**Kick-off: canopied diesel generator set for building sites**

Our hire customers run saws, pumps, hoists and site cabins where there is no mains. They need a weatherproof, silenced diesel generator set that one person can start and plug into. We plan 400 a year.

**Output**
- 50 A a phase, continuous, at 380/220 V, 50 Hz and power factor 0.8 (about 26 kW); voltage within 5 %.
- IEC 60309 sockets on one long side: 63, 32 and 16 A five-pole, and 16 A three-pole. All need 30 mA earth-leakage protection.
- Terminals for a fixed load cable.
- An eight-hour shift at an average of 20 kW on one tank.

**Size and handling**
- At most 2,400 long, 1,000 wide and 1,350 mm high, over everything that sticks out.
- At most 1,250 kg without fuel.
- Lifted by crane on a two-leg sling, legs up to 45° from plumb. Nothing may yield at twice the dry weight, and the set must hang within 10° of level.
- Lifted from either long side on forks 150 x 45 mm.
- Dragged short distances by a shackle at either end.

**Site and safety**
- Outdoors in rain, IP23, up to 40 °C.
- No more than 75 dB(A) at 7 m.
- An emergency stop that can be reached with all doors shut.
- With the doors open and the engine running, a 12.5 mm probe must not reach moving parts.
- On level ground, a 3 L oil or fuel spill stays inside.

Daily checks and filter changes are done through doors, without lifting off the canopy. Choice of processes and suppliers is open.

---

**What 50 A asks of the engine**

The brief's load is √3 × 380 × 50 × 0.8 = 26 kW. Customers will start motors on the 63 A socket, so I want a reserve. A bought four-cylinder, water-cooled diesel gives 36 kW at 1,500 rpm. With alternator losses estimated at 3.4 kW, it can carry 57 A, or 30 kW. I rate the set there. At 1,500 rpm, 50 Hz needs four poles.

**One line of machinery, one bearing**

Engine and alternator stand in line, with the radiator at one end and the controls beside the alternator. A two-bearing alternator with a coupling would fit within 2,400 mm. It would add a bearing, a coupling and an alignment job, and gain nothing here. I use a single-bearing alternator instead. Its cast-iron adaptor bolts to the engine's SAE 3 housing, and two 1.52 mm steel discs join the rotor to the SAE 11.5 flywheel. The other end runs in a 6308 bearing.

The unit weighs roughly 580 kg and stands on four captive rubber mounts rated 200 kg each. The mounts stop it after 4 mm sideways or upward. A 240 mm bellows lets the exhaust follow.

**Where eight hours of fuel fits**

At 20 kW the engine delivers about 22.7 kW. At an assumed 230 g/kWh it burns 6.2 L/h, so a shift needs 50 L. An upright tank holding 68 L on an 800 x 700 mm face would be 121 mm thick, and would stand in front of the end air inlet. I put a flat tank between the skid rails, where the space is free. Inside it measures 1,455 x 605 x 85 mm, or 75 L. The vent pipe ends 8 mm below the roof and keeps 7 L of air for expansion. The pick-up ends 11.5 mm above the floor and leaves 10 L behind. That gives 58 L to burn.

The skid's floor lies under the tank and forms a drip tray. A welded wall separates it from the silencer chamber, whose rain runs out through two holes.

**Air through the box**

A fan that sucked air in through the radiator would blow warm air over the alternator. I turn the flow round. Air enters at the control end and through the rear alternator door, and passes the alternator and engine. The fan then pushes it through the radiator into the silencer chamber and out. The inlets have 165 cells of 47 x 22.5 mm, about 0.17 m². A partition at the radiator stops hot air from returning.

Hoods behind the inlet grilles turn the air upward and shed rain outward. Foam lines the cool part. Ceramic fibre board lines the silencer chamber, where foam would not stand the heat.

**Lifting without loading the canopy**

Eyes at the four roof corners would pull on 1.9 mm wall panels and door frames. I use an arch instead: two posts, a trough beam across the roof and two eyes 570 mm apart. Gussets lead the posts' pull into the skid rails, so the panels need not carry the lifting load.

Twice the dry weight puts 10.7 kN of vertical pull on each eye. At 45° the same force also acts sideways, 62 mm above the beam's floor. The eye's two feet are each 45 mm wide where they are welded. In 19.05 mm plate, bending gives 10,700 × 62 / (2 × 45 × 19.05² / 6) = 122 MPa, and direct pull adds 6. S235 of this thickness yields at about 225 MPa. In 12.7 mm plate the bending alone would be 274 MPa, and the eye would yield. Doublers 9.53 mm thick spread the bolts' pull on the beam's 3.04 mm floor.

For forks, two box tubes of 159 x 51 mm inside run right across the skid at 866 mm centres. For dragging, each rail's web has a 60 mm hole near both ends. The closed nose leaves a shackle no way round the web, so a sling is passed through the hole and round the nose. Even on the thinnest ligament, 19 mm toward the ramp, a pull of 6.8 kN (full tank, friction 0.6) on one hole gives a shear of 6,800 / (2 × 19 × 4.76) = 38 MPa; S235 yields in shear at about 135.

**Getting power to the plugs**

The stator feeds a 63 A main breaker and then output bars. A fixed cable connects to these bars. It leaves through an M40 gland and a rubber-edged slot in the front rail. The sockets branch off through a 30 mA residual-current breaker and one breaker each.

The sockets sit in a recess 110 mm deep. The tallest, with its lid shut, stands 79 mm out of the recess floor, so no socket projects from the wall. The emergency stop is above them, outside the doors.

**Making 400 a year**

Sheet and plate parts are laser-cut and folded, because 400 sets do not pay for press tools for so many shapes. The skid is S235 and the canopy mostly DC01, powder-coated after welding. Each door is one folded blank with welded corners.

The adaptor and end shield are sand-cast iron, each formed round one core, with their registers turned afterwards. The stator's 260 mm stack takes 520 laminations, or 208,000 a year, so stamping is worth its tool. Engine, radiator, mounts, battery, hinges, latches, sockets and switchgear are bought.

**Order of assembly**

1. Weld the skid and tank, leak-test and coat.
2. Lower the rotor into the upright stator. Plastic strips in the 1 mm air gap carry it until it is coupled.
3. Bolt the alternator to the engine. Draw the strips and tighten the disc screws through the adaptor's air outlets, barring the engine round.
4. Lower the unit onto its mounts; add radiator, guards and hoses.
5. Fit exhaust, partition, silencer and battery.
6. Fit the arch, walls and control box, and wire them.
7. Fit roofs, doors and end panels; fill and load-test.

**Check against the brief**

- **Output, voltage and 40 °C:** to be tested. The stator copper runs at 57 / 10.8 = 5.3 A/mm². Excitation currents and regulator heat are hand estimates.
- **Sockets, leakage protection, fixed cable:** met. The leakage breaker does not cover the fixed cable. A leakage relay round that cable's phases and neutral, but not its earth core, must trip the main breaker; its setting has to be worked out with the breakers on site.
- **Eight hours:** met on the assumed consumption, 58 / 6.2 = 9.3 h.
- **Size:** met, 2,180 x 893 x 1,223 mm, including hinges and roof hatch. The drag lugs may bring the length to 2,400 mm.
- **Mass:** met, 1,091 kg without fuel.
- **Crane lift:** to be tested. The eye has margin, but bolts, welds and gussets need a proof lift.
- **Hanging level:** to be tested by weighing the first set.
- **Forks:** met, with 9 mm to spare in width and 6 mm in height.
- **Dragging:** missed with a bare shackle; it takes a sling looped round the nose. The holes have ample strength; the noses and their welds are to be tested. Each nose needs a welded lug for the shackle, reaching out at most (2,400 - 2,180) / 2 = 110 mm; its plate and weld have to be worked out.
- **IP23:** missed by the canopy alone. Its 22.5 mm grille cells let a 12.5 mm probe in. Rain falls through the roof's outlets too, but only into the silencer chamber, which holds nothing electrical and drains. Protection rests on the alternator's and the switchgear's own covers, which are to be tested. Every grille needs mesh with holes of 12 mm at most; it costs air, so cooling has to be tested with it on. Every other opening into the canopy must be narrowed to the same 12 mm, among them the gap round the tail pipe and the cable slot with a cable in it.
- **Noise:** to be tested. The tail pipe is open upward, so the silencer has a 5 mm drain hole.
- **Emergency stop:** met.
- **Probe:** missed at the fan. The guards' slots are 8 mm wide, but a 22 mm gap between the fan guard and the belt cover lets a probe reach the fan's turning hub. A collar on the fan guard's two halves must close it to under 12.5 mm, without touching the cover, even at the mounts' full travel.
- **Spill:** met for leaks inside the canopy, about 5 L on level ground; missed at the filler, whose pocket slopes outward and sheds spilt fuel down the wall. The pocket needs a lip, a drain to the drip tray, and a flap that keeps rain out of both but lets the tank's vent breathe. The cable slot starts only 4 mm above the floor, so the tray catches drips but not a burst tank.
- **Service through doors:** met for the air filter and belt. The battery lies half behind the rear centre post, and the oil and fuel filters behind the front one; changing them round the posts from the engine doors is to be tested. Daily, the dipstick is reached through an engine door and the fuel gauge is read at the control door. The coolant bottle sits behind the front engine door's jamb; if its level can't be read from there, it must move. Coolant is filled through a roof hatch, and the silencer needs an end panel off.
- **400 a year:** met by the processes chosen; not costed.

I accept two awkward points. The disc screws are slow to reach, and large panels have their edges broken by hand because they do not fit a tumbler.

The model below still lacks the relay, lugs, mesh, narrower openings, collar, and the filler's lip, drain and flap. I will not release it until all of them are in.

design.py (build123d, millimetres) builds the pieces and their assembly, and ends with product, the parts list, where each made piece names the folder of its shop programs. Its other words: bodies: what moves as one, the first standing still; joins: how the copies of a body hold; joints: a tree, each at 0 in the pose drawn; stops: copies that meet at the end of a range; couples: gears, screws, belts and cables; followers: pushed along until they touch; springs: their two ends; order: each copy with the way it comes from, and how far; show: about six seconds of the product at work; yearly: how many are made in a year; spec: the ratings, loads, sizes and flows of such a product; drives: what moves each axis; harnesses: wires and cables with their ends, holds and runs, cut to length. Part 1 of 11:

FILE: design.py
"""Canopied diesel generator set, 38 kVA. x runs from the radiator end to the control end, the sockets face -y, z is up."""

import math
from collections import namedtuple

from build123d import *


PX, NX, PY, NY, UP, DOWN = (1, 0, 0), (-1, 0, 0), (0, 1, 0), (0, -1, 0), (0, 0, 1), (0, 0, -1)
SIDES = FRONT, REAR = (-1, 1)

# ---------------------------------------------------------------- stock
# Sheet and plate gauges. A bend's inside radius is one thickness, unless it is given.
SCREEN_T, THIN_T, SHEET_T, FLOOR_T, POST_T, SILL_T, RAIL_T = 1.21, 1.52, 1.9, 2.66, 3.04, 3.42, 4.76
SHELL_T, PAD_T, FLANGE_T, RING_T = 6.35, 7.94, 9.53, 12.7
FOAM_T, HOOD_FOAM_T = 25, 12
EDGE_BREAK = 0.3  # on the cut edges that a hand meets, where a piece is too large or too thin to tumble
PRESS, FAN_PRESS, CORE_PRESS = 0.04, 0.12, 0.16  # interference on the diameter: of steel seats, of the aluminium fan, and of the stator core

# ---------------------------------------------------------------- main sizes
HALF_L, HALF_W = 1040, 435
RAIL_H, SILL_Z, EAVE_Z, ROOF_Z = 208, 295, 1115, 1210
WALL_H, ROOF_H = EAVE_Z - SILL_Z, ROOF_Z - EAVE_Z
WALL_MID = (SILL_Z + EAVE_Z) / 2

# ---------------------------------------------------------------- skid
RAIL_W = 76
WELL_Y = HALF_W - RAIL_W  # inner face of the rails' webs
WEB_Y = WELL_Y + RAIL_T  # their outer face
NOSE, NOSE_KNEE = 50, 216
DRAG_D, DRAG_X, DRAG_Z = 60, 1020, 56
FORK_W, FORK_H, FORK_WALL, FORK_L, FORK_R, FORK_Z, FORK_XS = 165.1, 57.15, 3, 804, 4, 53, (-308, 558)  # 159 x 51 inside
ARCH_X, RIB_SPAN = 92, 292
LOAD_PAD_W, LOAD_PAD_IN, ARCH_PLATE_T = 132, 8, RING_T
GUSSET_SPAN = LOAD_PAD_W + RAIL_T
ANCHOR_D, ANCHOR_IN, ANCHOR_XS = 14, 33, (-893, ARCH_X, 893)
FLOOR_Z = 105
FLOOR_TOP = FLOOR_Z + FLOOR_T
DRAIN_X, DRAIN_Z, DRAIN_PITCH, DRAIN_BOLTS, DRAIN_THREAD = -522, 126, 44, 160, 16
DRAIN_PLATE_L, DRAIN_PLATE_H = 184, 32
OUTLET_X, OUTLET_Z, OUTLET_W, OUTLET_H, OUTLET_SCREWS = 673, 133, 202, 52, 176
OUTLET_SLOT_W, OUTLET_SLOT_H, OUTLET_SLOT_R, TRIM_T, TRIM_LAP = 146, 42, 14, 1.5, 4  # the way out for the load cable, and its rubber trim
EARTH_X, EARTH_Z = 0, 75
BEARER_W, BEARER_L, BEARER_Z = 100, 840, 245
MOUNT_Y, MOUNT_H, MOUNT_BOLTS, MOUNT_FOOT = 215, 50, 110, 4
FOOT_MOUNT_Y, MOUNT_DOME, MOUNT_STEM_R, MOUNT_TRAVEL = 160, 24, 11, 4  # the alternator's pair; how far a mount gives sideways and upward
TANK_X0, TANK_X1, TANK_Y0, TANK_Y1, TANK_Z = -450, 1010, -265, 345, 203
SLEEPER_W, SLEEPER_XS, TANK_RIM = 40, (-420, 120, 520, 900), 5
TANK_UNDER = FLOOR_TOP + RAIL_T
TANK_FLOOR = TANK_UNDER + FLOOR_T
TANK_L, TANK_W, TANK_H = TANK_X1 - TANK_X0, TANK_Y1 - TANK_Y0, TANK_Z - TANK_FLOOR
TANK_Y = (TANK_Y0 + TANK_Y1) / 2
TANK_BAFFLE_XS = (120, 520)
FEED_AT, RETURN_AT, SENDER_AT, SUMP_AT = (-120, -215), (-50, -215), (-200, -215), (940, 0)
TANK_VENT_AT, TANK_VENT_Y, TANK_VENT_Z, TANK_VENT_THREAD, TANK_VENT_TAIL, TANK_VENT_BORE = (861, 300), 350, 670, 16, (0, -15, 16), 8
ULLAGE, BLEED_D, SPIGOT_DIP = 8, 1.5, 16  # air under the full tank's roof, the hole that it breathes by, and how far the filler reaches in
TANK_PORTS = (FEED_AT, RETURN_AT, SENDER_AT, TANK_VENT_AT, SUMP_AT)
BOSS_D, BOSS_PILOT, BOSS_H, BOSS_THREAD, SEALING_T = 38.1, 30, 12, 20, 1.5
FITTING_Z = TANK_Z + BOSS_H + SEALING_T
BATTERY_L, BATTERY_W, BATTERY_H, BATTERY_X, BATTERY_Y = 278, 175, 190, 15, 262.5
BATTERY_TRAY_H, BATTERY_LIP, STRAP_W, STRAP_PAD_T, STRAP_SQUEEZE = 32, 30, 30, 3, 0.4
BATTERY_TRAY_L, BATTERY_TRAY_W = BATTERY_L + 8, BATTERY_W + 5.5
BATTERY_POST, PLUS_POST, MINUS_POST, POST_H = (BATTERY_L / 2 - 28, BATTERY_W / 2 - 27, BATTERY_H - 20), 19.5, 17.9, 17  # EN 50342, tapered 1 in 9
CLAMP_STUD = (30, 0, 15)

# ---------------------------------------------------------------- canopy
POST_W, POST_BOLTS, POST_BOLT_IN = 142, 78, 50
POST_X0, POST_X1 = ARCH_X - POST_W / 2, ARCH_X + POST_W / 2
BEAM_Z = EAVE_Z - POST_T
BEAM_LIP, BEAM_BOLT_X, BEAM_BOLT_YS = 34, 90, (-360, -120, 120, 360)
EYE_Y, EYE_H, EYE_SLOT_W, EYE_SLOT_H = 285, 87, 38, 62
EYE_T = 19.05  # for a two-leg sling at up to 45 degrees from plumb
DOUBLER_T, DOUBLER_L, GUTTER_W = FLANGE_T, 68, 24
ROOF_CHAMFER = 50
ROOF_FLAT = HALF_W - ROOF_CHAMFER
WALL_FLANGE, WALL_BOLT_IN = 55, 42
JAMB_DEPTH, JAMB_LIP = 35, 20
CORNER_W, CORNER_DEPTH, CORNER_LIP = 93, 25, 30
END_PANEL_W, END_PANEL_LIP, END_BOLT_Y, END_BOLT_SPAN = 620, 28, 326, 725
CELL_W, CELL_H, CELL_R, CELL_PITCH_W, CELL_PITCH_H, CELL_ROWS = 47, 22.5, 3, 52.7, 28.2, 5
END_COLUMNS, END_GRILLE_ZS = 9, (418, 682, 946)
DOOR_COLUMNS, DOOR_GRILLE_Z = 6, 888
HOOD_H, HOOD_FALL, END_HOOD_W, END_HOOD_DEPTH, DOOR_HOOD_W, DOOR_HOOD_DEPTH = 156, 15, 490, 84, 335, 98
GRILLE_H = (CELL_ROWS - 1) * CELL_PITCH_H + CELL_H
BAFFLE_DEPTH, HEAT_SHIELD_H, HEAT_SHIELD_DEPTH, HEAT_SHIELD_Z = 72, 248, 30, 982
LINING_PIN_D, LINING_PIN_L, LINING_PIN_BASE, LINING_PIN_FOOT = 2.7, 30, 50, 0.5
LINING_PIN_HOLE, LINING_CAP_D, LINING_CAP_H, LINING_PINS = 3, 30, 6, (300, 320, 2, 3)  # pitches, columns and rows
ROOF_GRILLE_X, ROOF_GRILLES = -875, ((125, 15), (-285, 4))  # middle along y and rows of the air outlets
HATCH_D, HATCH_RISE = 156, 10
HATCH_HOLE, HATCH_PIVOT, HATCH_STUD_L, HATCH_SQUEEZE = 108, 65, 20, 0.4
BOW_XS, BOW_W, ROOF_PAD_XS, ROOF_PAD_L, ROOF_PAD_W = (-400, 600), 40, (-200, 400, 800), 358, 750
HATCH_PAD_X, HATCH_PAD_L, HATCH_PAD_W = -557, 272, (ROOF_PAD_W - HATCH_HOLE) / 2
PLATE_W, PLATE_H, PLATE_T, PLATE_Z = 116, 76, 0.76, 1062
RIVET_NUTS = {"Front side panel": (-584, FRONT, 557), "Corner post": (993, FRONT, 557), "Rear side panel": (-584, REAR, 557), "Filler panel": (695, REAR, 787)}
FILLER_X, FILLER_Z, FILLER_W, FILLER_H, FILLER_DEPTH, FILLER_SLOPE = 778, 582, 130, 242, 120, 25
FILLER_FRAME_W, FILLER_FRAME_H, FILLER_BOLTS = 176, 291, (156, 222)
NECK_D, NECK_BORE, NECK_THREAD, NECK_THREAD_L, NECK_RELIEF, NECK_H, NECK_TAIL = 50.8, 44.45, 56, 16, 8, 36, 45
NECK_IN, NECK_FLANGE, NECK_SCREWS, SPIGOT_Y, SPIGOT_H = 70, POST_T, 80, 290, 42

# ---------------------------------------------------------------- doors
DOOR_GAP, DOOR_DEPTH, DOOR_RETURN = 3, 25, 18
LONG_DOOR, SHORT_DOOR, DOOR_H = 551, 482, WALL_H - 2 * DOOR_GAP
ENGINE_JAMB = POST_X0 - LONG_DOOR - 2 * DOOR_GAP
SOCKET_JAMB = 457
CONTROL_JAMB = SOCKET_JAMB + SHORT_DOOR + 2 * DOOR_GAP
FILLER_JAMB = POST_X1 + SHORT_DOOR + 2 * DOOR_GAP
BAND_H, BAND_DEPTH, BAND_SHORT = 156, 23, 185  # stiffener: its height, its depth, and how far it stops from the latch edge
MAT_T, MAT_BASE, MAT_PITCH = 22, 11, 26
MAT_H = (DOOR_H - BAND_H) / 2 - DOOR_RETURN - 2
SEAL_OUT, SEAL_IN, SEAL_R, SEAL_SQUEEZE, SEAL_BACK = 8, 23, 20, 1.5, 4  # the door squeezes the bulb from 13 to 10 or less; it is drawn partly squeezed
SEAL_CORNER = SEAL_IN + SEAL_R  # from the opening's edges to the centre that seal, lip and return turn about
LEDGE_PLAY = 0.5
DOOR_CORNER, MITRE_GAP = 26, 0.3  # the last two folds stop so far from the corners, for the punch to pass the returns
Hinge = namedtuple("Hinge", "leaf height rise stud stud_x stud_span")
DOOR_HINGE, PANEL_HINGE = Hinge(40, 80, 6, 6, 29, 48), Hinge(22, 40, 4, 4, 14, 22)
HINGE_SPAN, STUD_L, DOOR_SWING, PANEL_SWING = 665, 12, 180, 112
LATCH_W, LATCH_H, LATCH_RIM, LATCH_CUP_W, LATCH_CUP_H, LATCH_CUP_DEPTH, LATCH_STUDS = 140, 108, 4, 107, 77, 20, (122, 90)
PADDLE_X, PADDLE_Z, PADDLE_SWING = 42, 7, 30
STRIKER_X, STRIKER_D, STRIKER_SPAN, STRIKER_DEPTH, STRIKER_BEND, STRIKER_L, STRIKER_THREAD_L = 36, 6, 40, 26, 6, 40, 24  # from the latch's middle; depths from the wall's face
CONTROL_STRIKER_X = 47  # on the fascia, beside the breakers
KEEP_H, KEEP_T, KEEP_EDGE, KEEP_DEPTH = 62, RAIL_T, 11, 52.1
FINGER_D, FINGER_AT, FINGER_WAY, BOLT_LAP, BOLT_PLAY, BOLT_TRAVEL = 6, (16, 42), 8.4, 6.5, 0.2, 14.1
BOLT_W, BOLT_FRONT, BOLT_BACK, BOLT_BEVEL, GUIDE_END, GUIDE_WALL = 22, 22, 45, 13, 28, 2.5
LATCH_SPRING_X, LATCH_SPRING_L, LATCH_SPRING_Z = -48, 36, (BOLT_FRONT + BOLT_BACK) / 2
WINDOW_X, WINDOW_Z, WINDOW_W, WINDOW_H, WINDOW_R, WINDOW_RIM, GLASS_T = 692.5, 950, 380, 238, 38, 14, 4
# side, jamb that carries the hinges, way from there to the latch, width, latch's middle from the door's edge, wall with the hinges, piece that carries the striker
Door = namedtuple("Door", "copy side jamb way width latch_in hung_on shuts_on")
DOORS = {
    "front engine door": Door("Engine door-1", FRONT, ENGINE_JAMB, 1, LONG_DOOR, 87, "Front side panel-1", "Post rib-1"),
    "rear engine door": Door("Engine door-2", REAR, ENGINE_JAMB, 1, LONG_DOOR, 87, "Rear side panel-1", "Post rib-2"),
    "alternator door": Door("Alternator door-1", REAR, FILLER_JAMB, -1, SHORT_DOOR, 87, "Filler panel-1", "Post rib-2"),
    "control door": Door("Control door-1", FRONT, CONTROL_JAMB, -1, SHORT_DOOR, 106, "Corner post-1", "Fascia-1"),
}

# ---------------------------------------------------------------- sockets and controls
RECESS_X, RECESS_Z, RECESS_W, RECESS_H, RECESS_DEPTH = 310, 632, 192, 576, 110
SOCKET_Y = RECESS_DEPTH - HALF_W
SOCKET_COVER_DEPTH, SOCKET_COVER_STUDS, COVER_STUD_L, SOCKET_BACK = 78, (140, 520), 90, 32
# IEC 60309: height, collar's bore and outside, lid, insert, contact circle, poles, pin, pin's length, rise, screw square, panel hole, keyway's depth
Socket = namedtuple("Socket", "z bore collar lid insert circle poles pin depth rise screws hole key")
SOCKETS = {
    "Blue socket": Socket(850, 45, 50, 55, 35.5, 17.5, 3, 5, 37, 40, 46, 42, 4),
    "Socket 16 A": Socket(733, 57.5, 63, 68, 46.5, 26.5, 5, 5, 37, 48, 57, 54, 4.9),
    "Socket 32 A": Socket(618, 64.8, 69.5, 72, 53, 30.3, 5, 6, 45, 54, 57, 58, 6.5),
    "Socket 63 A": Socket(455, 71, 92, 104, 59, 36.5, 5, 8, 67, 70, 80, 76, 6.5),
}
SOCKET_FLANGE, LID_SWING = 6, 100
STOP_Z, STOP_CUP_W, STOP_CUP_RIM, STOP_CUP_D, STOP_CUP_DEPTH, STOP_SCREWS, STOP_TRAVEL = 1021, 110, 5, 82, 34, 76, 5
DEVICE_HOLE = 22.3
BOX_X0, BOX_X1, BOX_Z0, BOX_Z1 = SOCKET_JAMB - SHEET_T, CONTROL_JAMB + SHEET_T, 320, 1092
BOX_FRONT, BOX_BACK = 54 - HALF_W, -215
BOX_WALL, PANEL_BACK = BOX_BACK - SHEET_T, BOX_FRONT + SHEET_T
BOX_X, BOX_Z = (BOX_X0 + BOX_X1) / 2, (BOX_Z0 + BOX_Z1) / 2
CLEAT_ZS, CLEAT_L, CLEAT_H, CLEAT_BOLT_IN = (480, 930), 100, 40, 86
PANEL_X0, PANEL_X1, PANEL_Z0, PANEL_Z1, PANEL_GAP, PANEL_HINGE_ZS = 513, 868, 790, 1082, 2, (830, 1042)
PANEL_X, PANEL_Z = (PANEL_X0 + PANEL_X1) / 2, (PANEL_Z0 + PANEL_Z1) / 2
CONTROLLER_AT, CONTROLLER_W, CONTROLLER_H, CONTROLLER_CUT = (686, 967), 135, 108, (116, 90)
GAUGE_AT, GAUGE_D, LAMP_AT, KEY_AT, LOCK_AT = (828, 968), 48, (619, 857), (748, 857), (537, 936)
GEAR_Y, GEAR_Z, GEAR_W, GEAR_H, GEAR_LIP = BOX_FRONT + 72, 555, 350, 410, 25
FASCIA_W, FASCIA_H, FASCIA_BOLTS = 410, 460, (386, 400)
BREAKER_AT, BREAKER_W, BREAKER_H, BREAKER_D, BREAKER_POLE, BREAKER_SCREWS, BREAKER_FOOT, BREAKER_TERMINALS = (825, 600), 76, 130, 70, 25, 80, 28, 116
TOGGLE_Z, TOGGLE_SWING = 58, 30
PHASES, POLE_XS = ("L1", "L2", "L3"), [BREAKER_AT[0] + k * BREAKER_POLE for k in (-1, 0, 1)]
CT_Z, CT_H, CT_SCREWS, CT_FOOT, CT_WINDOW = 722, 30, 46, 3, 34
BAR_W, BAR_T, BAR_H, BAR_KNEE, BAR_STAGGER = 16, POST_T, 30, 524, 11
OUTPUT_XS, OUTPUT_Z, TAP_Z, NEUTRAL_Z, EARTH_BAR_Z = (730, 770, 810, 850), 400, 430, 460, 365
DIN_START, DIN_LENGTHS, DIN_SCREW_IN, POLE = 519, {"DIN rail": 266, "Short DIN rail": 146}, 10, 17.8
# width along the rail, height, depth, height of the nose, depth of the shoulders, poles
Device = namedtuple("Device", "w h d nose shoulder poles")
DEVICES = {
    "End stop": Device(8, 45, 28, 30, 20, 0),
    "Residual current breaker": Device(4 * POLE, 85, 68, 45, 44, 4),
    "Breaker C63": Device(3 * POLE, 85, 68, 45, 44, 3),
    "Breaker C32": Device(3 * POLE, 85, 68, 45, 44, 3),
    "Breaker C16": Device(3 * POLE, 85, 68, 45, 44, 3),
    "Single breaker": Device(POLE, 85, 68, 45, 44, 1),
    "Power terminal": Device(4 * 16, 60, 60, 42, 44, 4),
    "Earth terminal": Device(4 * 16, 60, 60, 42, 44, 4),
    "Control terminal": Device(14 * 6.2, 47.7, 42, 33.4, 31.5, 14),
    "Control breaker": Device(POLE, 85, 68, 45, 44, 1),
    "Control relay": Device(27, 78, 62, 36, 26, 2),
    "Fuse holder": Device(3 * POLE, 80, 60, 45, 44, 3),
}
BRANCH_BREAKERS = ["Single breaker", "Breaker C16", "Breaker C32", "Breaker C63"]
DIN_ROWS = (  # each rail with its y and z, and what it carries
    ("DIN rail", GEAR_Y, 675, ["End stop", *BRANCH_BREAKERS, "Residual current breaker", "End stop"]),
    ("Short DIN rail", GEAR_Y, 460, ["End stop", "Power terminal", "Earth terminal", "End stop"]),
    ("DIN rail", BOX_WALL, 940, ["End stop", "Control terminal", "Control breaker", *["Control relay"] * 3, "Fuse holder", "End stop"]),
)
COMB_T, COMB_SCREW_L, TERMINAL_THREAD_L = 1.5, 16, 7

# ---------------------------------------------------------------- where cables pass and are held
GROMMET_HOLE, SOCKET_FEED_Y, SOCKET_FEED_ZS, MAINS_ENTRY, LOOM_ENTRY, STOP_ENTRY_Z = 40, -288, (420, 540), (905, 805), (570, 815), 860
TIE_MOUNT_W, TIE_MOUNT_H, CLIP_WALL, CLIP_W, CLIP_SCREW = 28, 5, 2, 15, 10
GLAND_SIZES, GLAND_PLAY, GLAND_THREAD_L, GLAND_NUT_H = {16: (22, 22, 6), 32: (40, 34, 19), 40: (50, 40, 25)}, 0.4, 12, 6  # by thread: flats, height, bore as tightened
LOAD_GLAND_AT, GLAND_PLATE_W, GLAND_PLATE_BACK, GLAND_PLATE_SCREWS, HAND_HOLE_W, HAND_HOLE_DEPTH = (766, GEAR_Y - 16), 190, 41, 168, 146, 87
SOCKET_LOOM_ZS, SOCKET_LOOM_X, CONTROL_LOOM_ZS, CONTROL_RISER_X, PANEL_LOOM_Z = (374, 570), 365, (860, 1030), 800, 896
EARTH_STUD_L, STUD_FLANGE, EARTH_COLLAR, LUG_T, BOND_IN = 16, 1, 4, 1, 60

# ---------------------------------------------------------------- engine: its sizes run from the crank axis at the block's front face
CRANK_Z, ENGINE_X, BLOCK_L, BELL_L = 475, -360, 525, 125
BELL_FACE = BLOCK_L + BELL_L
BELL_X = ENGINE_X + BELL_FACE
CYLINDER_PITCH = 120
CYLINDER_XS = [82 + CYLINDER_PITCH * k for k in range(4)]
DECK, HEAD_TOP, HEAD_HALF, HEAD_X0, HEAD_X1 = 335, 420, 105, 14, BLOCK_L - 10
JACKET_HALF, WAIST_HALF, SKIRT_HALF, FOOT_PAD_Y, BLOCK_RIB, BLOCK_RIB_XS = 108, 128, 150, 165, 7, range(78, BLOCK_L - 40, CYLINDER_PITCH // 2)
JOURNAL_D, SPINDLE_D = 70, 20
SUMP_RAIL, SUMP_FACE, SUMP_FLANGE, SUMP_HALF, SUMP_FLOOR, SUMP_BOLT_XS = -80, -92, 162, 118, -212, range(18, BLOCK_L - 40, 64)
GALLERY_Z, GALLERY_Y, GALLERY_PLUG_XS, SKIRT_PLUG_Z = 91, 146, (25, 142, 258), -43
TIMING_BOLTS = (*[(128, z) for z in (-63, -23, 37, 122)], (-136, -40), (-210, 100), (-198, 196))
TAPPET_XS, TAPPET_Z, TAPPET_L, TAPPET_H, TAPPET_RISE, TAPPET_NUTS, PILLAR_H = (141, 371), 242, 222, 78, 8, 116, 24
TAPPET_SEATS = [Vector(x + e * TAPPET_NUTS / 2, JACKET_HALF + TAPPET_RISE, TAPPET_Z) for x in TAPPET_XS for e in SIDES]
PILLAR_SEATS = TAPPET_SEATS[:1] + TAPPET_SEATS[2:]
BREATHER_X, BREATHER_Z, BREATHER_TAIL = 138, 250, (128, 130, 200)
ROCKER_HALF, ROCKER_TOP, SCALLOP_XS = 74, 497, range(87, BLOCK_L - 40, 117)
THERMOSTAT_X, THERMOSTAT_HALF, BYPASS_UNION, BYPASS_END = -34, 32, (92, 124, 296), (-22, 30, 448)
PORT_Z, PORT_XS = 376, range(150, 451, 100)
INJECTOR_Y, INJECTOR_LEAN, INJECTOR_INLET, INJECTOR_L, PIPE_D, PIPE_Y, PIPE_Z = -92, 22, 52, 78, 6, -122, 325
PUMP_Y, PUMP_Z, PUMP_HALF, PUMP_TOP, GOVERNOR_X, DELIVERY_XS, DELIVERY_TOP = -180, 150, 35, 225, 190, range(82, 167, 28), 250
FILTER_XS, FILTER_Y, FILTER_Z, FILTER_HEAD_T, DIPSTICK_X, OIL_FILLER_X = (420, 486), -168, 290, 20, 304, 460
ENGINE_FOOT_X, ENGINE_FOOT_W, ENGINE_FOOT_H, ENGINE_FOOT_REACH, ENGINE_FOOT_BOLTS, ENGINE_FOOT_BOLT_Z = -305, 88, 162, 72, 38, 425
BELT_X, BELT_W, BELT_H, BELT_VEE = -60, 13, 8, 40
CRANK_PULLEY, FAN_PULLEY, CHARGER_PULLEY = 140, 120, 75
FAN_H, FAN_D, CHARGER_Y, CHARGER_H = 245, 440, 205, 292
FAN_Z = CRANK_Z + FAN_H
FAN_BLADES, FAN_PITCH = 7, 30
CHARGER_PIVOT, CHARGER_EAR, STRUT_FOOT, STRUT_T = (CHARGER_Y, CHARGER_H - 86), (CHARGER_Y, CHARGER_H + 92), (85, 322), 5
STARTER_Y, STARTER_H, STARTER_CAP_X = 195, 112, 365
SOLENOID, RELAY_STUDS, RELAY_COIL, CHARGER_BACK = (385, STARTER_Y + 8, STARTER_H + 62), [(346, 219, z) for z in (220, 252)], (368, 170, 232), 30
OIL_SENDER, HEAT_SENDER, STOP_SOLENOID, BLOCK_EARTH, LOOM_EARTH = (200, 195, GALLERY_Z), (-24, 44, DECK + 55), (226, PUMP_Y, 300), (480, SKIRT_HALF + BLOCK_RIB, 0), (BLOCK_L, 60, 230)
STARTER_PLUS, STARTER_COIL, OIL_STUDS = Vector(SOLENOID) + (0, 13, -5), Vector(SOLENOID) + (0, 0, 15), [Vector(OIL_SENDER) + (s * 9, 0, 0) for s in SIDES]
CHARGER_STUDS = {d: (CHARGER_BACK, CHARGER_Y + s * 20, CHARGER_H + 15) for s, d in zip(SIDES, (4, 6))}
BELL_R, PICKUP_X, PICKUP_TURN, PICKUP_L = 221, BLOCK_L + 37, 120, 30
FUSE_BOX, FUSE_BOX_L, FUSE_BOX_W, FUSE_BOX_H, FUSE_BOX_SCREWS, FUSE_BOX_FOOT = (446, 219, 250), 64, 50, 38, 68, 3
HEATER_X = 470
TIMING_CASE_X = -50
PULLEY_GUARD_X, PULLEY_GUARD_SIDE, PULLEY_GUARD_R, PULLEY_GUARD_TOP, PULLEY_GUARD_BOLT_ZS, BELT_RUN_LEAN, BELT_RUN_L = -92, 95, 86, 206, (-40, 160), 30, 210
BELT_COVER_SIDE, BELT_COVER_TOP, BELT_COVER_STEP, BELT_COVER_END, BELT_COVER_BOLT_ZS = 84, 347, 150, 262, (230, 305)
COVER_CLEAT_Y, COVER_CLEAT_W, COVER_CLEAT_L, COVER_CLEAT_H, COVER_CLEAT_EDGE = 76, 30, 50, 30, 12
INTAKE_Y, INTAKE_H, INTAKE_END, AIR_STUB = -165, 395, 520, 56
HEATER_STUD = (HEATER_X, INTAKE_Y - 48, INTAKE_H)
PUMP_R, PUMP_INLET, TOP_HOSE_Z, BOTTOM_HOSE_Z, COOLANT_STUB = 56, (-72, 215, 160), 1002, 448, 34
FUEL_INLET, FUEL_RETURN, OIL_DRAIN, FUEL_BORE, DRAIN_BORE = (130, -235, 85), (345, -190, 215), (125, -60, -196), 8, 10
LIFT_PUMP_W, OIL_FILTER = 46, (408, 0, 100)
LIFT_OUTLET = (FUEL_INLET[0] + LIFT_PUMP_W / 2, FUEL_INLET[1], FUEL_INLET[2] + 50)
CLEANER_X, CLEANER_D, CLEANER_Y0, CLEANER_Y1, CLEANER_SEAT, BELL_PAD = 305, 170, -75, 235, 95, 232
CLEANER_Z = CRANK_Z + INTAKE_H

# ---------------------------------------------------------------- cooling and exhaust
RADIATOR_X, RADIATOR_T, RADIATOR_HALF, CORE_HALF, RADIATOR_TOP, SHROUD_X = -627, 76, 275, 245, ROOF_Z - 25, -522
RADIATOR_TANKS, TUBES, TUBE_PITCH = (55, 75), 39, 12  # heights of the bottom and the top tank
DUCT_L, DUCT_HALF, DUCT_BOLT_PITCH, BOTTOM_STUB_L = 30, 285, 200, 75  # the duct frame keeps the partition clear of the cap and its hatch
STAY_Y, STAY_W, STAY_FLANGE, STAY_TOE, STAY_TAB, STAY_HEEL = MOUNT_Y + MOUNT_BOLTS / 2, 56, 22, 20, 12, 24
PARTITION_X = RADIATOR_X - RADIATOR_T / 2 - DUCT_L
PARTITION_RIM, PARTITION_HEAD, PARTITION_FOOT = 16, HALF_W - WALL_FLANGE - 2, WELL_Y - 2  # its folded edge, and its half widths at top and bottom
RADIATOR_BEARER_X = PARTITION_X + DUCT_L + BEARER_W / 2
COCK_Y, COCK_Z = -120, 440
LEVEL_SWITCH_Y, LEVEL_SWITCH_Z, LEVEL_SWITCH_L = 215, 1000, 26
OVERFLOW_Z, OVERFLOW_L, BOTTLE_Y, BOTTLE_Z, BOTTLE_W, BOTTLE_H, BOTTLE_D, BOTTLE_BOLTS, BOTTLE_FOOT = RADIATOR_TOP - 23, 52, -340, 860, 100, 190, 84, 270, 4
BOTTLE_TAIL = (30, BOTTLE_H / 2, RADIATOR_X - PARTITION_X)
GUARD_R, GUARD_DEPTH, GUARD_EYE, GUARD_TAB, GUARD_BOLT_IN, GUARD_SLOT = 235, 48, 42, 26, 15, 8
BELT_GUARD_X, BELT_GUARD_Y, BELT_GUARD_H, BELT_GUARD_PITCH, BELT_GUARD_T = -388, 290, 110, 12, FLOOR_T
BELT_GUARD_WINGS = ((22.5, 91), (45, 78))  # lean and length, below and above
EXHAUST_D, EXHAUST_WALL, EXHAUST_BEND, EXHAUST_SLANT, LAGGING_D, LAGGING_PITCH = 50.8, 1.5, 76, 22, 70, 28
RISER_X, RISER_Y, RISER_Z, EXHAUST_Y, EXHAUST_Z = -44, 165, 901, 335, 1005
RISER_FLANGE, RISER_BOLTS, ROUND_FLANGE, ROUND_BOLTS, GASKET_T = 82, 60, 105, 82, 1.5
BELLOWS_L, BELLOWS_D, BELLOWS_CUFF, BELLOWS_PITCH = 240, 64, 14, 8  # under the lagging, next to the elbow
JOINT_X = PARTITION_X - FLANGE_T / 2
ELBOW_LEG = EXHAUST_Z - RISER_Z - GASKET_T
SLANT = Vector(-math.cos(math.radians(EXHAUST_SLANT)), math.sin(math.radians(EXHAUST_SLANT)), 0)
EXHAUST_KNEE = SLANT * ((EXHAUST_Y - RISER_Y) / SLANT.Y)
EXHAUST_START, EXHAUST_END = SLANT * (ELBOW_LEG + BELLOWS_L), Vector(JOINT_X + FLANGE_T - RISER_X, EXHAUST_Y - RISER_Y, 0)
LAGGING_END = EXHAUST_END + (15, 0, 0)
SILENCER_X, SILENCER_D, SILENCER_Y0, SILENCER_Y1, SILENCER_BAFFLE_YS = -890, 200, -260, 390, (-60, 200)
TAIL_Y, TAIL_L, TAIL_HOLE, INLET_L, TRANSFER_L, STAND_W = -170, 240, 80, 140, 340, 120
PORT_D, PORT_PITCH, PORT_ROWS = 10, 36, 6

# ---------------------------------------------------------------- alternator; its sizes run from the flywheel housing's face
SAE_PILOT, SAE_CIRCLE, SAE_BOLTS, SAE_FLANGE = 409.6, 428.6, 12, 451  # SAE 3 housing
DISC_D, DISC_CIRCLE, DISC_DEPTH = 352.4, 333.4, 39.6  # SAE 11.5 flywheel
HUB_FACE, HUB_END, HUB_D, HUB_NECK, HUB_NECK_X, HUB_CIRCLE, HUB_BORE = 2 * THIN_T - DISC_DEPTH, 62, 120, 100, -4, 92, 60
KEY_W, KEY_H, KEY_L, KEY_X, KEY_SINK = 18, 11, 70, 12, 7
KEYWAY_TOP = HUB_BORE / 2 - KEY_SINK + KEY_H + 0.4
FAN_SEAT, FAN_SEAT_X, ROTOR_FAN_R, FAN_HUB_R, FAN_HUB_L, FAN_BACK, FAN_WEB, FAN_W, BLADES = 90, 26, 150, 57, 35, 2, 8, 58, 11
FAN_SEAT_R, FAN_SCREW_X, SET_SCREW_D, SET_SCREW_L = (FAN_SEAT + FAN_PRESS) / 2, 23, 8, 12
ADAPTOR_L, ADAPTOR_R, ADAPTOR_MOUTH, ADAPTOR_ROOM, ADAPTOR_EYE, CAST_FLANGE, SPIGOT_L = 105, 201, 194, 191, 132, 14, 5
VENT_X0, VENT_X1, VENT_HALF, SCREEN_X0, SCREEN_X1, SCREEN_ARC = 26, 82, 120, 24, 90, 48
SHELL_L, STATOR_D, RING_D, RING_CIRCLE, RING_BOLTS, LUG_X, LEAD_HOLE = 420, 320, 384, 358, 8, 205, (50, 64)
SHELL_R, SHELL_END, REGISTER_R = STATOR_D / 2 + SHELL_T, ADAPTOR_L + SHELL_L, (STATOR_D - 0.1) / 2
RING_BORE = 2 * SHELL_R + 0.2
CORE_X, CORE_L, STATOR_BORE, AIR_GAP, OVERHANG, END_TURNS_R, LEAD_X = 175, 260, 200, 1, 58, 136, 465
SLOT_W, SLOT_LINER_T, SLOT_WEDGE_T, POLE_LINER_T, FIELD_LINER_T = 9.5, 0.35, 2, 0.5, 1
ROTOR_SEAT, POLES, POLE_W, SHOE_W, SHOE_R, FIELD_BUILD, FIELD_STEPS = 65, 4, 64, 116, 76, 23, 4
DAMPER_D, DAMPER_R, DAMPER_TURNS, SUPPORT_D, SUPPORT_SPAN, BAR_PLAY, WEDGE_L, WEDGE_SPAN = 6.35, 92, (-21, -7, 7, 21), 7.938, 28, 0.15, 30, 100
DAMPER_L, SUPPORT_L = CORE_L + 10, CORE_L + 40
RECTIFIER_X, RECTIFIER_D, RECTIFIER_T, DIODE_CIRCLE, DIODE_TURNS, DIODE_SCREW_TURNS = 468, 160, 8, 112, (-56, 0, 56), (-28, 28)
DIODE_SEAT, DIODE_L, VARISTOR_R = 12.7, 14, 64
EXCITER_X, EXCITER_L, EXCITER_SEAT, EXCITER_ROTOR_D, EXCITER_D, EXCITER_POLES, EXCITER_POLE_W = 515, 45, 55, 130, 200, 8, 20
EXCITER_GAP, EXCITER_OVERHANG, EXCITER_COIL_R, EXCITER_COIL_H, EXCITER_BUILD = 0.5, 12, 71, 12, 14
# number; radii of the teeth's tips, of the wedge's back and of the bottom; the core's length; how far liners and straight conductors stand out of it
Slots = namedtuple("Slots", "count tips top bottom length cuff straight")
STATOR_SLOTS = Slots(36, 102, 102 + SLOT_WEDGE_T, 131, CORE_L, 8, 14)
EXCITER_SLOTS = Slots(12, 62, 62 - SLOT_WEDGE_T, 42, EXCITER_L, 3, 4)
# turns on a pole, or conductors in a slot; the wire's diameter; amps at 38 kVA and a power factor of 0.8
Winding = namedtuple("Winding", "turns wire amps")
FIELD, EXCITER_ARMATURE, EXCITER_FIELD = Winding(192, 1.7, 12.7), Winding(40, 1.5, 10.4), Winding(195, 0.85, 3.1)
AUXILIARY, COIL_SPAN, AUXILIARY_DEPTH, AUXILIARY_END = Winding(4, 1, 2.6), 6, 1.5, 6  # slots that a coil spans; its room in the slots' bottom and beside the end turns
BEARING_X, BEARING_BORE, BEARING_D, BEARING_W, CREEP_CORD, CREEP_GROOVE_D, CREEP_GROOVE_W = 580, 40, 90, 23, 3, 95, 4.15
CIRCLIP_T, CIRCLIP_GROOVE_D, CIRCLIP_GROOVE_W = 1.75, 37.5, 1.85  # DIN 471, 40
DISC_CLIP_T, DISC_GROOVE_D, DISC_GROOVE_W = 2, 52, 2.15  # DIN 471, 55
SHIELD_END, SHIELD_WALL, SHIELD_FLOOR, SHIELD_BOSS, SHIELD_GRIP_R, SHIELD_GRIP_L, COVER_CIRCLE, INLET_W, INLET_ARC = 608, 596, 611, 620, 152, 25, 254, 24, 64
DISC_RIM_D, PILOT_D, SHAFT_END = DISC_D - 0.1, 50, 607
EYE_THREAD, EYE_THREAD_L, EYE_DRILL, EYE_DRILL_L = 12, 24, 10.2, 34  # in the shaft's drive end, for the eye bolt that the rotor is lowered by
DISC_WASHER_D, DISC_WASHER_BORE, DISC_WASHER_T = 18, 10.5, 1.6  # ISO 7092, 10: it lies inside the flywheel's recess
SHAFT_STEPS = (  # where each step begins, and its diameter
    (-DISC_DEPTH - 1, PILOT_D - 0.05), (HUB_FACE + 1, HUB_BORE + PRESS), (HUB_END, 70), (CORE_X, ROTOR_SEAT + 2 * PRESS), (CORE_X + CORE_L, ROTOR_SEAT - 3),
    (RECTIFIER_X, EXCITER_SEAT + 2 * PRESS), (EXCITER_X + EXCITER_L + 1, 50), (BEARING_X, BEARING_BORE + 0.012))
CENTRE_HEIGHT, FOOT_X, FOOT_W, FOOT_L = 180, 310, 110, 390
TERMINAL_BOX_X, TERMINAL_BOX_L, TERMINAL_BOX_W, TERMINAL_BOX_TOP, TERMINAL_H, TERMINAL_XS = 375, 240, 220, 305, 222, (-90, -45, 0, 45)
OUTGOING_Y, OUTGOING_H, LINK_W, LINK_TAP, LINK_FOOT = -64, 270, 20, 34, 24
FLASH_ENTRY = (50, 255)  # y and height of the gland for the field's flashing lead
LINK_L = TERMINAL_BOX_L / 2 - SHEET_T - TERMINAL_XS[-1]
INSULATOR_H, REGULATOR_W, REGULATOR_H, REGULATOR_Z, REGULATOR_SCREWS, BOARD_T, STANDOFF_H = 40, 130, 80, 215, (118, 68), 1.6, 16

# ---------------------------------------------------------------- fasteners, by thread
PITCH = {4: 0.7, 5: 0.8, 6: 1, 8: 1.25, 10: 1.5, 12: 1.75}
CLEAR = {4: 4.5, 5: 5.5, 6: 6.6, 8: 9, 10: 11, 12: 13.5}
FLANGE_HEAD = {4: (7, 4.6, 10), 5: (8, 5.4, 11.8), 6: (10, 6.6, 14.2), 8: (13, 8.1, 18), 10: (15, 9.2, 22.3), 12: (16, 11.5, 26.6)}  # flats, height, flange
WELD_NUT = {4: (9, 3.5, 6), 5: (10, 4, 7), 6: (11, 5, 8), 8: (14, 6.5, 10.5), 10: (17, 8, 12.5), 12: (19, 10, 14.8)}  # flats, height, hole for the collar
PAN_HEAD = {4: (8, 3.1), 5: (9.5, 3.7)}
CAP_HEAD = {10: (16, 8, 5.5)}  # diameter, flats and depth of the socket

# ================================================================ where each copy stands
PLACES = {}


def at(x, y, z, turn=0):
    return Location((x, y, z), (0, 0, turn))


def frame(origin, z, x=None):
    """A place whose z axis points the given way; unless x is given, its y axis is upright."""
    return Plane(origin, x or (Vector(UP).cross(Vector(z)) if abs(Vector(z).Z) < 0.99 else PX), z).location


def stand(piece, *places):
    """Enters copies of a piece, and gives their names."""
    known = PLACES.setdefault(piece, [])
    known.extend(places)
    return [f"{piece}-{k + 1}" for k in range(len(known) - len(places), len(known))]


def place(copy):
    piece, _, number = copy.rpartition("-")
    return PLACES[piece][int(number) - 1]


def every(*pieces):
    return [f"{piece}-{k + 1}" for piece in pieces for k in range(len(PLACES[piece]))]


def kind(copy):
    return copy.rpartition("-")[0]


def size_of(copy):
    """The number that ends a piece's name."""
    return int(kind(copy).split()[-1].lstrip("M"))


def point(location, x=0, y=0, z=0):
    return (location * Pos(x, y, z)).position


def way(location, direction):
    return point(location, *direction) - point(location)


def corners(width, height):
    return [(u * width / 2, v * height / 2) for u in SIDES for v in SIDES]


def polar(radius, degrees):
    return radius * math.cos(math.radians(degrees)), radius * math.sin(math.radians(degrees))


def bolt_circle(diameter, count):
    """Points astride the centre lines."""
    return [polar(diameter / 2, (k + 0.5) * 360 / count) for k in range(count)]


def wall_at(x, side, z):
    """On a long wall's outer face, y pointing inward."""
    return at(x, side * HALF_W, z, 180 * (side == REAR))


def facing_front(spot, y):
    return frame((spot[0], y, spot[1]), NY)


def entry_height(device):
    return device.shoulder / 2 + 7


def terminal_spots(name, side):
    """The screws along the top (1) or the bottom (-1) of a rail device."""
    d = DEVICES[name]
    return [((k + 0.5) * d.w / d.poles - d.w / 2, side * (d.h / 2 - min(6, (d.h - d.nose) / 4))) for k in range(d.poles)]


# skid and tank
stand("Front rail", at(0, -HALF_W, 0))
stand("Rear rail", at(0, HALF_W, 0))
stand("Nose strap", *[at(e * HALF_L, s * (HALF_W - RAIL_W / 2), 0, 180 * (e < 0)) for s in SIDES for e in SIDES])
stand("Rail rib", *[wall_at(ARCH_X + e * RIB_SPAN / 2, s, 0) for s in SIDES for e in SIDES])
stand("Fork tube", *[at(x, 0, FORK_Z) for x in FORK_XS])
stand("Floor plate", at(0, 0, FLOOR_Z))
stand("End plate", *[at(e * HALF_L, 0, SILL_Z, 180 * (e < 0)) for e in SIDES])
stand("Front sill", at(0, -HALF_W, SILL_Z))
stand("Rear sill", at(0, HALF_W, SILL_Z))
stand("Sill gusset", *[wall_at(ARCH_X + e * GUSSET_SPAN / 2, s, RAIL_H) for s in SIDES for e in SIDES])
BEARER_XS = (SILENCER_X, RADIATOR_BEARER_X, ENGINE_FOOT_X, BELL_X + FOOT_X)
BEARER_SEAT_YS = (MOUNT_Y, MOUNT_Y, MOUNT_Y, FOOT_MOUNT_Y)
stand("Bearer", *[at(x, 0, BEARER_Z) for x in BEARER_XS])
stand("Tray wall", at(PARTITION_X, 0, FLOOR_TOP))
stand("Tank sleeper", *[at(x, 0, FLOOR_TOP) for x in SLEEPER_XS])
stand("Tank bottom", at(TANK_X0, TANK_Y, TANK_UNDER))
stand("Tank shell", at(TANK_X0, TANK_Y, TANK_FLOOR))
stand("Tank end", *[at(x, TANK_Y, TANK_FLOOR) for x in (TANK_X0, TANK_X1 - FLOOR_T)])
stand("Tank baffle", *[at(x, TANK_Y, TANK_FLOOR) for x in TANK_BAFFLE_XS])
stand("Tank spigot", at(FILLER_X, SPIGOT_Y, TANK_Z))
stand("Tank boss", *[at(*spot, TANK_Z) for spot in TANK_PORTS], frame((*SUMP_AT, FLOOR_Z), DOWN))
stand("Sealing ring", *[boss * Pos(0, 0, BOSS_H) for boss in PLACES["Tank boss"]])
stand("Fuel standpipe", *[at(*spot, FITTING_Z) for spot in (FEED_AT, RETURN_AT)])
stand("Level sender", at(*SENDER_AT, FITTING_Z))
for name in ("Vent standpipe", "Vent hose"):
    stand(name, at(*TANK_VENT_AT, FITTING_Z))
stand("Tank drain plug", *[ring * Pos(0, 0, SEALING_T) for ring in PLACES["Sealing ring"][-2:]])  # in the tank's pump-out port, and under the drip tray
stand("Drain plate", frame((DRAIN_X, -WELL_Y, DRAIN_Z), PY))
stand("Drain fitting", *[frame((DRAIN_X + e * DRAIN_PITCH, RAIL_T - WELL_Y, DRAIN_Z), PY) for e in SIDES])
stand("Outlet trim", facing_front((OUTLET_X, OUTLET_Z), -WELL_Y))
stand("Outlet cover", facing_front((OUTLET_X, OUTLET_Z), -WEB_Y - TRIM_T))
stand("Battery tray", at(BATTERY_X, BATTERY_Y, TANK_Z))
stand("Battery", at(BATTERY_X, BATTERY_Y, TANK_Z + SHEET_T))
stand("Battery strap", at(BATTERY_X, BATTERY_Y, TANK_Z + BATTERY_TRAY_H))
stand("Battery pad", place("Battery-1") * Pos(0, 0, BATTERY_H - STRAP_SQUEEZE))
for name, e in (("Plus clamp", -1), ("Minus clamp", 1)):
    stand(name, place("Battery-1") * at(e * BATTERY_POST[0], *BATTERY_POST[1:], 180 * (e < 0)))
    stand("Clamp boot", *PLACES[name])

# lifting arch, walls and roof
stand("Centre post", *[wall_at(ARCH_X, s, SILL_Z) for s in SIDES])
stand("Post plate", *[wall_at(ARCH_X, s, z) for s in SIDES for z in (SILL_Z, BEAM_Z - ARCH_PLATE_T)])
stand("Post rib", *[wall_at(ARCH_X, s, SILL_Z + ARCH_PLATE_T) for s in SIDES])
SILL_PADS = stand("Load pad", *[wall_at(ARCH_X, s, SILL_Z - SILL_T - ARCH_PLATE_T) for s in SIDES])
DOUBLERS = {s: stand("Beam doubler", *[at(ARCH_X, s * (HALF_W - POST_BOLT_IN), EAVE_Z, 180 * (e < 0)) for e in SIDES]) for s in SIDES}
stand("Lifting beam", at(ARCH_X, 0, BEAM_Z))
stand("Lifting eye", *[at(ARCH_X, s * EYE_Y, EAVE_Z) for s in SIDES])
stand("Rating plate", facing_front((ARCH_X, PLATE_Z), -HALF_W))

Wall = namedtuple("Wall", "side x0 x1 bolt_xs")
WALLS = {
    "Front side panel": Wall(FRONT, -HALF_L, ENGINE_JAMB, (-1002, -780, -580)),
    "Rear side panel": Wall(REAR, -HALF_L, ENGINE_JAMB, (-1002, -780, -580)),
    "Socket panel": Wall(FRONT, POST_X1, SOCKET_JAMB, (198, 428)),
    "Corner post": Wall(FRONT, CONTROL_JAMB, HALF_L, (995,)),
    "Filler panel": Wall(REAR, FILLER_JAMB, HALF_L, (685, 995)),
}
for name, wall in WALLS.items():
    stand(name, wall_at((wall.x0 + wall.x1) / 2, wall.side, SILL_Z))
stand("Rivet nut", *[frame((x, s * HALF_W, z), (0, s, 0)) for x, s, z in RIVET_NUTS.values()])
LINING_END, LINING_JAMB = 10, 60  # bare sheet at the corner, and at the hinges
SIDE_LINING_X = (ENGINE_JAMB - LINING_JAMB - HALF_L + LINING_END) / 2
FILLER_LINING_X = (FILLER_JAMB + LINING_JAMB + HALF_L - LINING_END) / 2
stand("Side lining", *[frame((SIDE_LINING_X, s * (HALF_W - SHEET_T - LINING_PIN_FOOT), WALL_MID), (0, -s, 0)) for s in SIDES])
LINING_HOLES = [lining * spot for lining in PLACES["Side lining"] for spot in GridLocations(*LINING_PINS).local_locations]
stand("Lining pin", *[hole * Pos(0, 0, -LINING_PIN_FOOT) for hole in LINING_HOLES])
stand("Lining cap", *[hole * Pos(0, 0, FOAM_T) for hole in LINING_HOLES])
stand("Filler lining", frame((FILLER_LINING_X, HALF_W - SHEET_T, WALL_MID), NY))
stand("Radiator roof", at(POST_X0, 0, EAVE_Z))
stand("Control roof", at(POST_X1, 0, EAVE_Z))
stand("Roof cap", *[at(e * HALF_L, 0, EAVE_Z, 180 * (e < 0)) for e in SIDES])
CEILING = ROOF_Z - SHEET_T
stand("Roof bow", *[frame((x, 0, CEILING), DOWN) for x in BOW_XS])
stand("Roof lining", *[frame((x, 0, CEILING), DOWN) for x in ROOF_PAD_XS])
stand("Hatch lining", *[frame((HATCH_PAD_X, s * (ROOF_PAD_W - HATCH_PAD_W) / 2, CEILING), DOWN) for s in SIDES])
stand("Hatch ring", at(RADIATOR_X, 0, ROOF_Z))
stand("Radiator hatch", at(RADIATOR_X, 0, ROOF_Z + HATCH_RISE - HATCH_SQUEEZE))
stand("Hatch stud", place("Radiator hatch-1") * frame((HATCH_PIVOT, 0, 0), DOWN))
stand("End panel", *[frame((e * HALF_L, 0, WALL_MID), (-e, 0, 0)) for e in SIDES])
stand("Inlet hood", *[frame((HALF_L - SHEET_T - END_HOOD_DEPTH, 0, z), PX) for z in END_GRILLE_ZS])
stand("Hood lining", *[hood * Pos(0, 0, THIN_T) for hood in PLACES["Inlet hood"]])
stand("Outlet baffle", *[frame((SHEET_T + BAFFLE_DEPTH - HALF_L, 0, z), NX) for z in END_GRILLE_ZS[:-1]])
stand("Baffle lining", *[baffle * Pos(0, 0, THIN_T) for baffle in PLACES["Outlet baffle"]])
stand("Heat shield", frame((SHEET_T + HEAT_SHIELD_DEPTH - HALF_L, 0, HEAT_SHIELD_Z), NX))
stand("Filler pocket", frame((FILLER_X, HALF_W - FILLER_DEPTH, FILLER_Z), PY))
stand("Filler frame", frame((FILLER_X, HALF_W, FILLER_Z), PY))
NECK = at(FILLER_X, HALF_W, FILLER_Z - FILLER_H / 2) * Rot(-FILLER_SLOPE, 0, 0) * Pos(0, -NECK_IN, 0)
for name in ("Filler neck", "Neck flange"):
    stand(name, NECK)
stand("Fuel cap", NECK * Pos(0, 0, NECK_H))
stand("Filler hose", at(FILLER_X, SPIGOT_Y, TANK_Z))
stand("Filler hose clip", at(FILLER_X, SPIGOT_Y, TANK_Z + 25), NECK * Pos(0, 0, -28))
for name in ("Vent elbow", "Vent cap"):
    stand(name, frame((FILLER_X + FILLER_W / 2 + SHEET_T, TANK_VENT_Y, TANK_VENT_Z), PX))


def hang(door):
    """Enters a door with all that belongs to it. On a door x points to the latch and z inward."""
    size = "Long" if door.width == LONG_DOOR else "Short"
    middle = door.jamb + door.way * (door.width / 2 + DOOR_GAP)
    leaf = frame((middle, door.side * HALF_W, WALL_MID), (0, -door.side, 0), (door.way, 0, 0))
    hinges = [leaf * Pos(-(door.width + DOOR_GAP) / 2, s * HINGE_SPAN / 2) for s in SIDES]
    latch = leaf * Pos(door.width / 2 - door.latch_in, 0)
    mats = SIDES if size == "Long" else [-round(way(leaf, PY).Z)]
    on_post = kind(door.shuts_on) == "Post rib"
    stand(kind(door.copy), leaf)
    return {
        "band": stand(f"{size} door band", leaf),
        "mats": stand(f"{size} door mat", *[leaf * Pos(0, s * ((BAND_H + MAT_H) / 2 + 1), SHEET_T) for s in mats]),
        "seal": stand(f"{size} door seal", leaf),
        "ledges": stand(f"{size} ledge", wall_at(middle, door.side, SILL_Z), wall_at(middle, door.side, EAVE_Z) * Rot(0, 180, 0)),
        "fixed leaves": stand("Hinge frame leaf", *hinges),
        "leaves": stand("Hinge door leaf", *hinges),
        "cup": stand("Latch cup", latch),
        "paddle": stand("Latch paddle", latch),
        "bolt": stand("Latch bolt" if on_post else "Long latch bolt", latch),
        "keep": stand("Keep plate", latch * Pos(STRIKER_X, 0, KEEP_DEPTH)) if on_post else [door.shuts_on],
        "striker": stand("Striker", latch * Pos(STRIKER_X if on_post else CONTROL_STRIKER_X, 0, STRIKER_DEPTH)),
        "spring": stand("Latch spring", latch * frame((LATCH_SPRING_X, 0, LATCH_SPRING_Z), PX, PY)),
    }


HUNG = {name: hang(door) for name, door in DOORS.items()}
stand("Door hood", frame((point(place("Alternator door-1")).X, HALF_W - SHEET_T - DOOR_HOOD_DEPTH, DOOR_GRILLE_Z), PY))
for name in ("Window rubber", "Window pane"):
    stand(name, frame((WINDOW_X, -HALF_W, WINDOW_Z), PY))

# sockets and controls
stand("Socket recess", facing_front((RECESS_X, RECESS_Z), SOCKET_Y + SHEET_T))
stand("Socket cover", facing_front((RECESS_X, RECESS_Z), SOCKET_Y + SHEET_T + SOCKET_COVER_DEPTH))
COVER_STUDS = [(RECESS_X + u, RECESS_Z + v) for u, v in corners(*SOCKET_COVER_STUDS)]
stand("Cover stud", *[frame((x, SOCKET_Y + SHEET_T, z), PY) for x, z in COVER_STUDS])
for name, socket in SOCKETS.items():
    stand(name, facing_front((RECESS_X, socket.z), SOCKET_Y))
    stand(f"{name} lid", *PLACES[name])
stand("Stop cup", facing_front((RECESS_X, STOP_Z), -HALF_W))
for name in ("Stop disc", "Emergency stop body", "Emergency stop head", "Emergency stop nut", "Emergency stop contacts"):
    stand(name, facing_front((RECESS_X, STOP_Z), STOP_CUP_DEPTH - HALF_W - 1))
stand("Control box", facing_front((BOX_X, BOX_Z), BOX_BACK))
stand("Gland plate", at(*LOAD_GLAND_AT, BOX_Z0 + SHEET_T))
stand("Box cleat", *[at(x, 5 - HALF_W, z) for x in (BOX_X0 - POST_T, BOX_X1) for z in CLEAT_ZS])
stand("Gear plate", frame((PANEL_X, GEAR_Y, GEAR_Z), PY))
stand("Fascia", facing_front((PANEL_X, GEAR_Z), BOX_FRONT))
stand("Instrument panel", frame((PANEL_X, BOX_FRONT, PANEL_Z), PY))
for name in ("Panel hinge frame leaf", "Panel hinge door leaf"):
    stand(name, *[frame((PANEL_X1 + PANEL_GAP / 2, BOX_FRONT, z), PY) for z in PANEL_HINGE_ZS])
INSTRUMENTS = {
    CONTROLLER_AT: ("Controller", "Controller display", "Controller clamp"),
    GAUGE_AT: ("Fuel gauge", "Fuel gauge nut"),
    LAMP_AT: ("Alarm lamp", "Alarm lamp nut"),
    KEY_AT: ("Key switch head", "Key switch lock", "Key switch nut", "Key switch contacts"),
    LOCK_AT: ("Cam lock barrel", "Cam lock plug", "Cam lock nut", "Cam lock cam"),
}
for spot, names in INSTRUMENTS.items():
    for name in names:
        stand(name, facing_front(spot, BOX_FRONT))
for name in ("Main breaker", "Main breaker toggle"):
    stand(name, facing_front(BREAKER_AT, GEAR_Y))
stand("Current transformer", *[facing_front((x, CT_Z), GEAR_Y) for x in POLE_XS])
BARS = [stand(name, facing_front((x, OUTPUT_Z), GEAR_Y - BAR_H))[0] for name, x in zip([*[f"Bar {phase}" for phase in PHASES], "Neutral bar"], OUTPUT_XS)]
stand("Bar insulator", *[facing_front(spot, GEAR_Y) for spot in (*[(x, OUTPUT_Z) for x in OUTPUT_XS], (OUTPUT_XS[-1], NEUTRAL_Z))])
